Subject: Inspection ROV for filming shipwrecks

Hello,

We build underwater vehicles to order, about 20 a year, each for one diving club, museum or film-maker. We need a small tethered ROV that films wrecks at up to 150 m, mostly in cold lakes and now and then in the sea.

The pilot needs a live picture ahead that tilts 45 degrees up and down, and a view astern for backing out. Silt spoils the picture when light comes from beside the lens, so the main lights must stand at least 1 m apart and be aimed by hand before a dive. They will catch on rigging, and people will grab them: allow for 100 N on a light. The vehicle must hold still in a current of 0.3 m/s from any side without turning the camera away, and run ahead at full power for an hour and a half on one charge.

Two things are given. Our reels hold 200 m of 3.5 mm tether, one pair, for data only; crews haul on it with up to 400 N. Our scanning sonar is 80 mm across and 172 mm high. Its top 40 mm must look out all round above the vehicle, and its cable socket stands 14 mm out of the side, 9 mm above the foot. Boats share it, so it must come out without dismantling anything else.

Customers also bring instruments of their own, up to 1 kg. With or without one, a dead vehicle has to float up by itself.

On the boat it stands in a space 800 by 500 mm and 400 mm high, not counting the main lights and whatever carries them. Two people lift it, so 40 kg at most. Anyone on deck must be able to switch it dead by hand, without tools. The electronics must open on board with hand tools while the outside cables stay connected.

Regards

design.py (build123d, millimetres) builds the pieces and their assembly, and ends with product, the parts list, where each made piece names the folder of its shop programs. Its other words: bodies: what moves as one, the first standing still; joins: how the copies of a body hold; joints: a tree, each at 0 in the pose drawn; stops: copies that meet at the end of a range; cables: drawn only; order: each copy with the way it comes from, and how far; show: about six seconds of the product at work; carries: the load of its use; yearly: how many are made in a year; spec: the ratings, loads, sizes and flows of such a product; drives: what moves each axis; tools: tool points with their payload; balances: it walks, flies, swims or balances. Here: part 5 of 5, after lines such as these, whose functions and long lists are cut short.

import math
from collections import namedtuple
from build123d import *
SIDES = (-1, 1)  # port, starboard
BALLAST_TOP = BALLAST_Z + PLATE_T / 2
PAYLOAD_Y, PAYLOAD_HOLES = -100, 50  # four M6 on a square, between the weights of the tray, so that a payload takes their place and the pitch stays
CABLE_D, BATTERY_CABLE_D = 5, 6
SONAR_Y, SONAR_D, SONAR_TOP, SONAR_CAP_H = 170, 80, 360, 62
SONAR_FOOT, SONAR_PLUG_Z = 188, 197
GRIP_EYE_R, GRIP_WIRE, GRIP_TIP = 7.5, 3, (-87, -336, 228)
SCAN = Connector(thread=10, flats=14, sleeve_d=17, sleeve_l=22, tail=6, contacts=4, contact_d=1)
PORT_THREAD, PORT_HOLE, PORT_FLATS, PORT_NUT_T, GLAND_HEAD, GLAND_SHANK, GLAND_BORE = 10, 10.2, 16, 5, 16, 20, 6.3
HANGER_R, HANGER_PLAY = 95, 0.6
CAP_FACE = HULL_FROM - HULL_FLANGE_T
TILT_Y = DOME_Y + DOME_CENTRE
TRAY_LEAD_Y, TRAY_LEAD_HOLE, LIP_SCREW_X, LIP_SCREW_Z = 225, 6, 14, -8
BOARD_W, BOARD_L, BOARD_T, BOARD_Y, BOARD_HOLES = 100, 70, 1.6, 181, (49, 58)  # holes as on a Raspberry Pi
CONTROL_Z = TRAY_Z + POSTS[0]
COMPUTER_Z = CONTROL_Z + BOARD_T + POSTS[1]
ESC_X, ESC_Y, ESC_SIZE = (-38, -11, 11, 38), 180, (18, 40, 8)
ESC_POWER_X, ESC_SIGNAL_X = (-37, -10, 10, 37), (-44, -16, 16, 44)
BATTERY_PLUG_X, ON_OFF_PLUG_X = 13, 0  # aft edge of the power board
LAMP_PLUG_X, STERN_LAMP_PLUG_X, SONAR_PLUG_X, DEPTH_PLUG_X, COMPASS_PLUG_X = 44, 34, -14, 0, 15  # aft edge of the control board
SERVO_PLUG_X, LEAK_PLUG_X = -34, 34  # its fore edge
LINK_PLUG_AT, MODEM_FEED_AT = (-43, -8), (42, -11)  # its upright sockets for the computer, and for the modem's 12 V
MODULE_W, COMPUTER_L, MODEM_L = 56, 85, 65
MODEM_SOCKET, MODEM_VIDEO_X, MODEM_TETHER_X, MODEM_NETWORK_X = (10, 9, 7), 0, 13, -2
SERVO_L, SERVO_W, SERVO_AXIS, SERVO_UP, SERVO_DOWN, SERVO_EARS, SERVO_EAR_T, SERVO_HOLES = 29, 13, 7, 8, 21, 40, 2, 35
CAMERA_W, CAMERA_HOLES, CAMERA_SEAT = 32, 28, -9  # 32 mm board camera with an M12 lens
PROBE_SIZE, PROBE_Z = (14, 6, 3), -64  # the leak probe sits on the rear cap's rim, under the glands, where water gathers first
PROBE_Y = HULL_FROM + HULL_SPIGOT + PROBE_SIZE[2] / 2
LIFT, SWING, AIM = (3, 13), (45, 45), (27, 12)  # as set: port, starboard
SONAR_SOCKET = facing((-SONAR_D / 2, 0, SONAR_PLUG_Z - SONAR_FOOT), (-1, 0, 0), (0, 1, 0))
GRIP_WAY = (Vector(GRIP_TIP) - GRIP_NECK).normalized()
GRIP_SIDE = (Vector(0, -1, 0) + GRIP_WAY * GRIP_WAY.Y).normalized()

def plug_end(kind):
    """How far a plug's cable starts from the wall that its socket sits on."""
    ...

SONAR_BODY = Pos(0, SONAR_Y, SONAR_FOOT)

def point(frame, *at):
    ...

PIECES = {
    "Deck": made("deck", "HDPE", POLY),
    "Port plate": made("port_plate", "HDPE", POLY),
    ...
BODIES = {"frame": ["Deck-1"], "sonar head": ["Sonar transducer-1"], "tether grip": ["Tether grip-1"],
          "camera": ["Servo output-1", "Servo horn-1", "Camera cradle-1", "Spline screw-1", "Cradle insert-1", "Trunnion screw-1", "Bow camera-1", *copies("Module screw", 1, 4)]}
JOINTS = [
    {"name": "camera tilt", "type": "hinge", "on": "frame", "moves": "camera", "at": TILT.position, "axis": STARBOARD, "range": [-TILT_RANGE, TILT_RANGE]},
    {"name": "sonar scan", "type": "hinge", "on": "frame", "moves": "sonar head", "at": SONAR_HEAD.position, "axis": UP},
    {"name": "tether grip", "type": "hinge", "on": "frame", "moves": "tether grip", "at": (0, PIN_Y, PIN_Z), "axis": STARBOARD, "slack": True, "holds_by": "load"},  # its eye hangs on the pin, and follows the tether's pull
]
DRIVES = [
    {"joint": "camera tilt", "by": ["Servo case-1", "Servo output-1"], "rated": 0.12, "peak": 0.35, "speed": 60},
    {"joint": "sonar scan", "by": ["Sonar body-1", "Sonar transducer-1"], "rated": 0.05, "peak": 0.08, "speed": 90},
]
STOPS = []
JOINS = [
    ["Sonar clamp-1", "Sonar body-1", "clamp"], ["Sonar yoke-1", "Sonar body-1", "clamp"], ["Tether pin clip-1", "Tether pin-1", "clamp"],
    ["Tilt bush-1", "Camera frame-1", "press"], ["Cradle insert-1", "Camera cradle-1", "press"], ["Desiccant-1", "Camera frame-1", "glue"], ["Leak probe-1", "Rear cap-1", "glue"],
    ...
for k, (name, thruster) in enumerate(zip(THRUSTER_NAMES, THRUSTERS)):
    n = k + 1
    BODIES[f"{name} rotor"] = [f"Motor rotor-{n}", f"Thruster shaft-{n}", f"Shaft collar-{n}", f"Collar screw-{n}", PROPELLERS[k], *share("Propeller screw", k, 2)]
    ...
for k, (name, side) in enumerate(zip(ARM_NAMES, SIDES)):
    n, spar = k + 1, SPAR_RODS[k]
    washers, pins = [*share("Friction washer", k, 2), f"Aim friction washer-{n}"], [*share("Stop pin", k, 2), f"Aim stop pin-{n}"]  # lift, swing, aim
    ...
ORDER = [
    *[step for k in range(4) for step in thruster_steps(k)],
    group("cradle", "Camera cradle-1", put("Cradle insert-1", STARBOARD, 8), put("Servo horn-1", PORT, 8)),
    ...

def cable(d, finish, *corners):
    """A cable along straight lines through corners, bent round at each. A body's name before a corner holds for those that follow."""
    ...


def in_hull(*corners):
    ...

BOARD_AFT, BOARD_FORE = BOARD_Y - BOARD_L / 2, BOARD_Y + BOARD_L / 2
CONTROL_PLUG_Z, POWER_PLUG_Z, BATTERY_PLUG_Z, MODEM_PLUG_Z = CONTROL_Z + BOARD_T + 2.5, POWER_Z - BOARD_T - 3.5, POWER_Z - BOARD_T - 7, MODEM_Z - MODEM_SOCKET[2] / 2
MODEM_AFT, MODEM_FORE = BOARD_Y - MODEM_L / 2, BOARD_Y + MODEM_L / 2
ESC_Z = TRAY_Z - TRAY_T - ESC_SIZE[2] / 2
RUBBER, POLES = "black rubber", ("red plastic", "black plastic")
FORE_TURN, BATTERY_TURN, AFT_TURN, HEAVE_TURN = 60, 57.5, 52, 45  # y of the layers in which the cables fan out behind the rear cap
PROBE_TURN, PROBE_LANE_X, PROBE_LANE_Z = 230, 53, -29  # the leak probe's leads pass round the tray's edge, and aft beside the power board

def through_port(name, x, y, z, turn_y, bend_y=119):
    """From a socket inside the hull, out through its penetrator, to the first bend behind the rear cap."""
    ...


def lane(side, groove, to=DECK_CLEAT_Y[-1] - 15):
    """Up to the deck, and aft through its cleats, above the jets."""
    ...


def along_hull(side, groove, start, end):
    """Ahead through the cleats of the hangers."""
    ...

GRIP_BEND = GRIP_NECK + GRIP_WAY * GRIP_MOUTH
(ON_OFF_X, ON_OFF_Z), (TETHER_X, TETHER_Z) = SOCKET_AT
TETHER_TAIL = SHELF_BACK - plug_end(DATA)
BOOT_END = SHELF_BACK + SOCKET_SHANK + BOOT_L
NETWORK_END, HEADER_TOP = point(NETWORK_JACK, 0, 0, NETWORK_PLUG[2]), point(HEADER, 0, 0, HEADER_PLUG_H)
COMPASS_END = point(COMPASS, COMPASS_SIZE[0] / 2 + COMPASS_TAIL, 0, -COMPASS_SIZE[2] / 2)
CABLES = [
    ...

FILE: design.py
    cable(CABLE_D, RUBBER, *through_port("tether", MODEM_TETHER_X, MODEM_AFT, MODEM_PLUG_Z, AFT_TURN), *lane(1, 1), (TETHER_X, -270, TETHER_Z), (TETHER_X, BOOT_END, TETHER_Z)),
    cable(CABLE_D, RUBBER, *through_port("on-off", ON_OFF_PLUG_X, BOARD_AFT, POWER_PLUG_Z, AFT_TURN), *lane(-1, 2, to=-203), (ON_OFF_X, -270, ON_OFF_Z), (ON_OFF_X, BOOT_END, ON_OFF_Z)),
    cable(CABLE_D, RUBBER, *through_port("sonar", SONAR_PLUG_X, BOARD_AFT, CONTROL_PLUG_Z, FORE_TURN), *along_hull(-1, 2, FORE_TURN, 130),
          (-HANGER_R, SONAR_Y, SONAR_PLUG_Z), point(SONAR_BODY * SONAR_SOCKET, 0, 0, plug_end(SCAN))),
    cable(CABLE_D, RUBBER, *through_port("compass", COMPASS_PLUG_X, BOARD_AFT, CONTROL_PLUG_Z, AFT_TURN), *lane(1, 0)[:2], COMPASS_END + Vector(16, 0, 0), COMPASS_END),
    cable(2.5, "grey plastic", *through_port("depth", DEPTH_PLUG_X, BOARD_AFT, CONTROL_PLUG_Z, CAP_FACE + GLAND_SHANK)),
    *[cable(2.2, colour, *in_hull((x + side * 2.5, ESC_Y + ESC_SIZE[1] / 2, ESC_Z - 1.5), (x + side * 2.5, 230, ESC_Z - 1.5), (x + side * 2.5, 230, POWER_PLUG_Z), (x + side * 2.5, BOARD_FORE, POWER_PLUG_Z)))
      for x in ESC_POWER_X for side, colour in zip(SIDES, POLES)],
    *[cable(1.5, "white plastic", *in_hull((x, ESC_Y + ESC_SIZE[1] / 2, ESC_Z - 1), (x, TRAY_LEAD_Y, ESC_Z - 1), (x, TRAY_LEAD_Y, CONTROL_PLUG_Z), (x, BOARD_FORE, CONTROL_PLUG_Z))) for x in ESC_SIGNAL_X],
    cable(3, "red plastic", *in_hull((BOARD_W / 2, BOARD_Y, POWER_PLUG_Z), (61, BOARD_Y, POWER_PLUG_Z), (61, BOARD_Y, CONTROL_PLUG_Z), (BOARD_W / 2, BOARD_Y, CONTROL_PLUG_Z))),  # switched, ground, lamps and sonar
    cable(1.2, "grey plastic", *in_hull((LINK_PLUG_AT[0], BOARD_Y + LINK_PLUG_AT[1], CONTROL_Z + BOARD_T), (LINK_PLUG_AT[0], BOARD_Y + LINK_PLUG_AT[1], 40)),
          HEADER_TOP + Vector(-9, 0, 4.3), HEADER_TOP + Vector(0, 0, 4.3), HEADER_TOP),  # flat, four cores
    cable(3.5, "blue plastic", NETWORK_END, NETWORK_END + Vector(0, 12, 0), *in_hull((MODEM_NETWORK_X, NETWORK_END.Y + 12, MODEM_PLUG_Z), (MODEM_NETWORK_X, MODEM_FORE, MODEM_PLUG_Z))),
    *[cable(1.2, colour, *in_hull(*[(x, BOARD_Y + MODEM_FEED_AT[1] + side, z) for x, z in ((MODEM_FEED_AT[0], CONTROL_Z + BOARD_T), (MODEM_FEED_AT[0], MODEM_PLUG_Z), (MODULE_W / 2, MODEM_PLUG_Z))]))
      for side, colour in zip(SIDES, POLES)],
    *[cable(1.2, colour, *in_hull((SERVO_PLUG_X + x, BOARD_FORE, CONTROL_PLUG_Z), (SERVO_PLUG_X + x, 244, 21), (x - 46, 256, 21), (x - 46, 256, SERVO_W / 2)))
      for x, colour in zip((0, -2, 2), (*POLES, "orange plastic"))],
    *[cable(1, colour, *in_hull((LEAK_PLUG_X + side, BOARD_FORE, CONTROL_PLUG_Z), (LEAK_PLUG_X + side, PROBE_TURN - side, CONTROL_PLUG_Z), (PROBE_LANE_X, PROBE_TURN - side, CONTROL_PLUG_Z),
                                *[(PROBE_LANE_X, y, PROBE_LANE_Z + side) for y in (PROBE_TURN - side, PROBE_Y)], *[(x, PROBE_Y, PROBE_Z + side) for x in (PROBE_SIZE[0], PROBE_SIZE[0] / 2)]))
      for side, colour in zip(SIDES, POLES)],
    cable(0.6, "#e0d0b0 plastic", *in_hull((-10, 226, COMPUTER_Z), (-10, 226, 26), (-10, 247, 26)), "camera", *in_hull((-10, 252, 44), (-10, TILT_Y + CAMERA_SEAT + 1, 44), (-10, TILT_Y + CAMERA_SEAT + 1, CAMERA_W / 2))),  # flat ribbon
    cable(3.5, "#50585c rubber", (TETHER_X, TETHER_TAIL, TETHER_Z), (TETHER_X, TETHER_TAIL - 32, TETHER_Z), (TETHER_X - 10, TETHER_TAIL - 38, 250),  # a loop that stays slack whichever way the grip is hauled
          "tether grip", GRIP_BEND + GRIP_SIDE * 30, GRIP_BEND,
          Vector(GRIP_TIP) + GRIP_WAY * 12, (-210, -350, 205), (-330, -368, 192), (-455, -402, 140), (-520, -440, 40)),  # the first of 200 m of tether
]

product = {
    "name": "Tethered shipwreck-filming ROV",
    "yearly": 20,
    "balances": True,
    "pieces": PIECES,
    "bodies": BODIES,
    "joins": JOINS,
    "joints": JOINTS,
    "stops": STOPS,
    "drives": DRIVES,
    "tools": [{"on": "Ballast tray-1", "at": [0, PAYLOAD_Y, BALLAST_TOP], "payload_kg": 1}],  # carried in place of the four weights of the tray, an estimate
    "cables": CABLES,
    "order": ORDER,
    "carries": [{"on": ["Tether pin-1"], "newtons": 400, "way": [0, -0.7, 0.7]}],  # hauled in by the tether
    "show": [
        {"move": {"port swing": 15, "starboard swing": 20, "starboard lift": -LIFT[1], "port aim": -15}, "seconds": 1.2},
        {"light": True, "seconds": 0.4},
        {"move": {"heave": 1440, "sonar scan": 120, "camera tilt": -50}, "seconds": 1.4, "steady": True},
        {"move": {"port surge": -1440, "starboard surge": 1440, "sonar scan": 260, "camera tilt": 40}, "seconds": 1.6, "steady": True},
        {"move": {"sway": 1440, "port surge": -720, "starboard surge": 2160, "sonar scan": 360, "camera tilt": 0}, "seconds": 1.4, "steady": True},
    ],
    "spec": {
        "grams": 36000,
        "volts": 25.2,
        "ip": 68,
        "loads": [{"in": "Hull tube-1", "bar": 15}, {"in": "Battery tube-1", "bar": 15},  # 150 m of fresh water, which presses from outside
                  {"on": "Lamp clamp-1", "newtons": 100, "way": [0, 0, -1]}],  # a hand on a lamp
    },
}
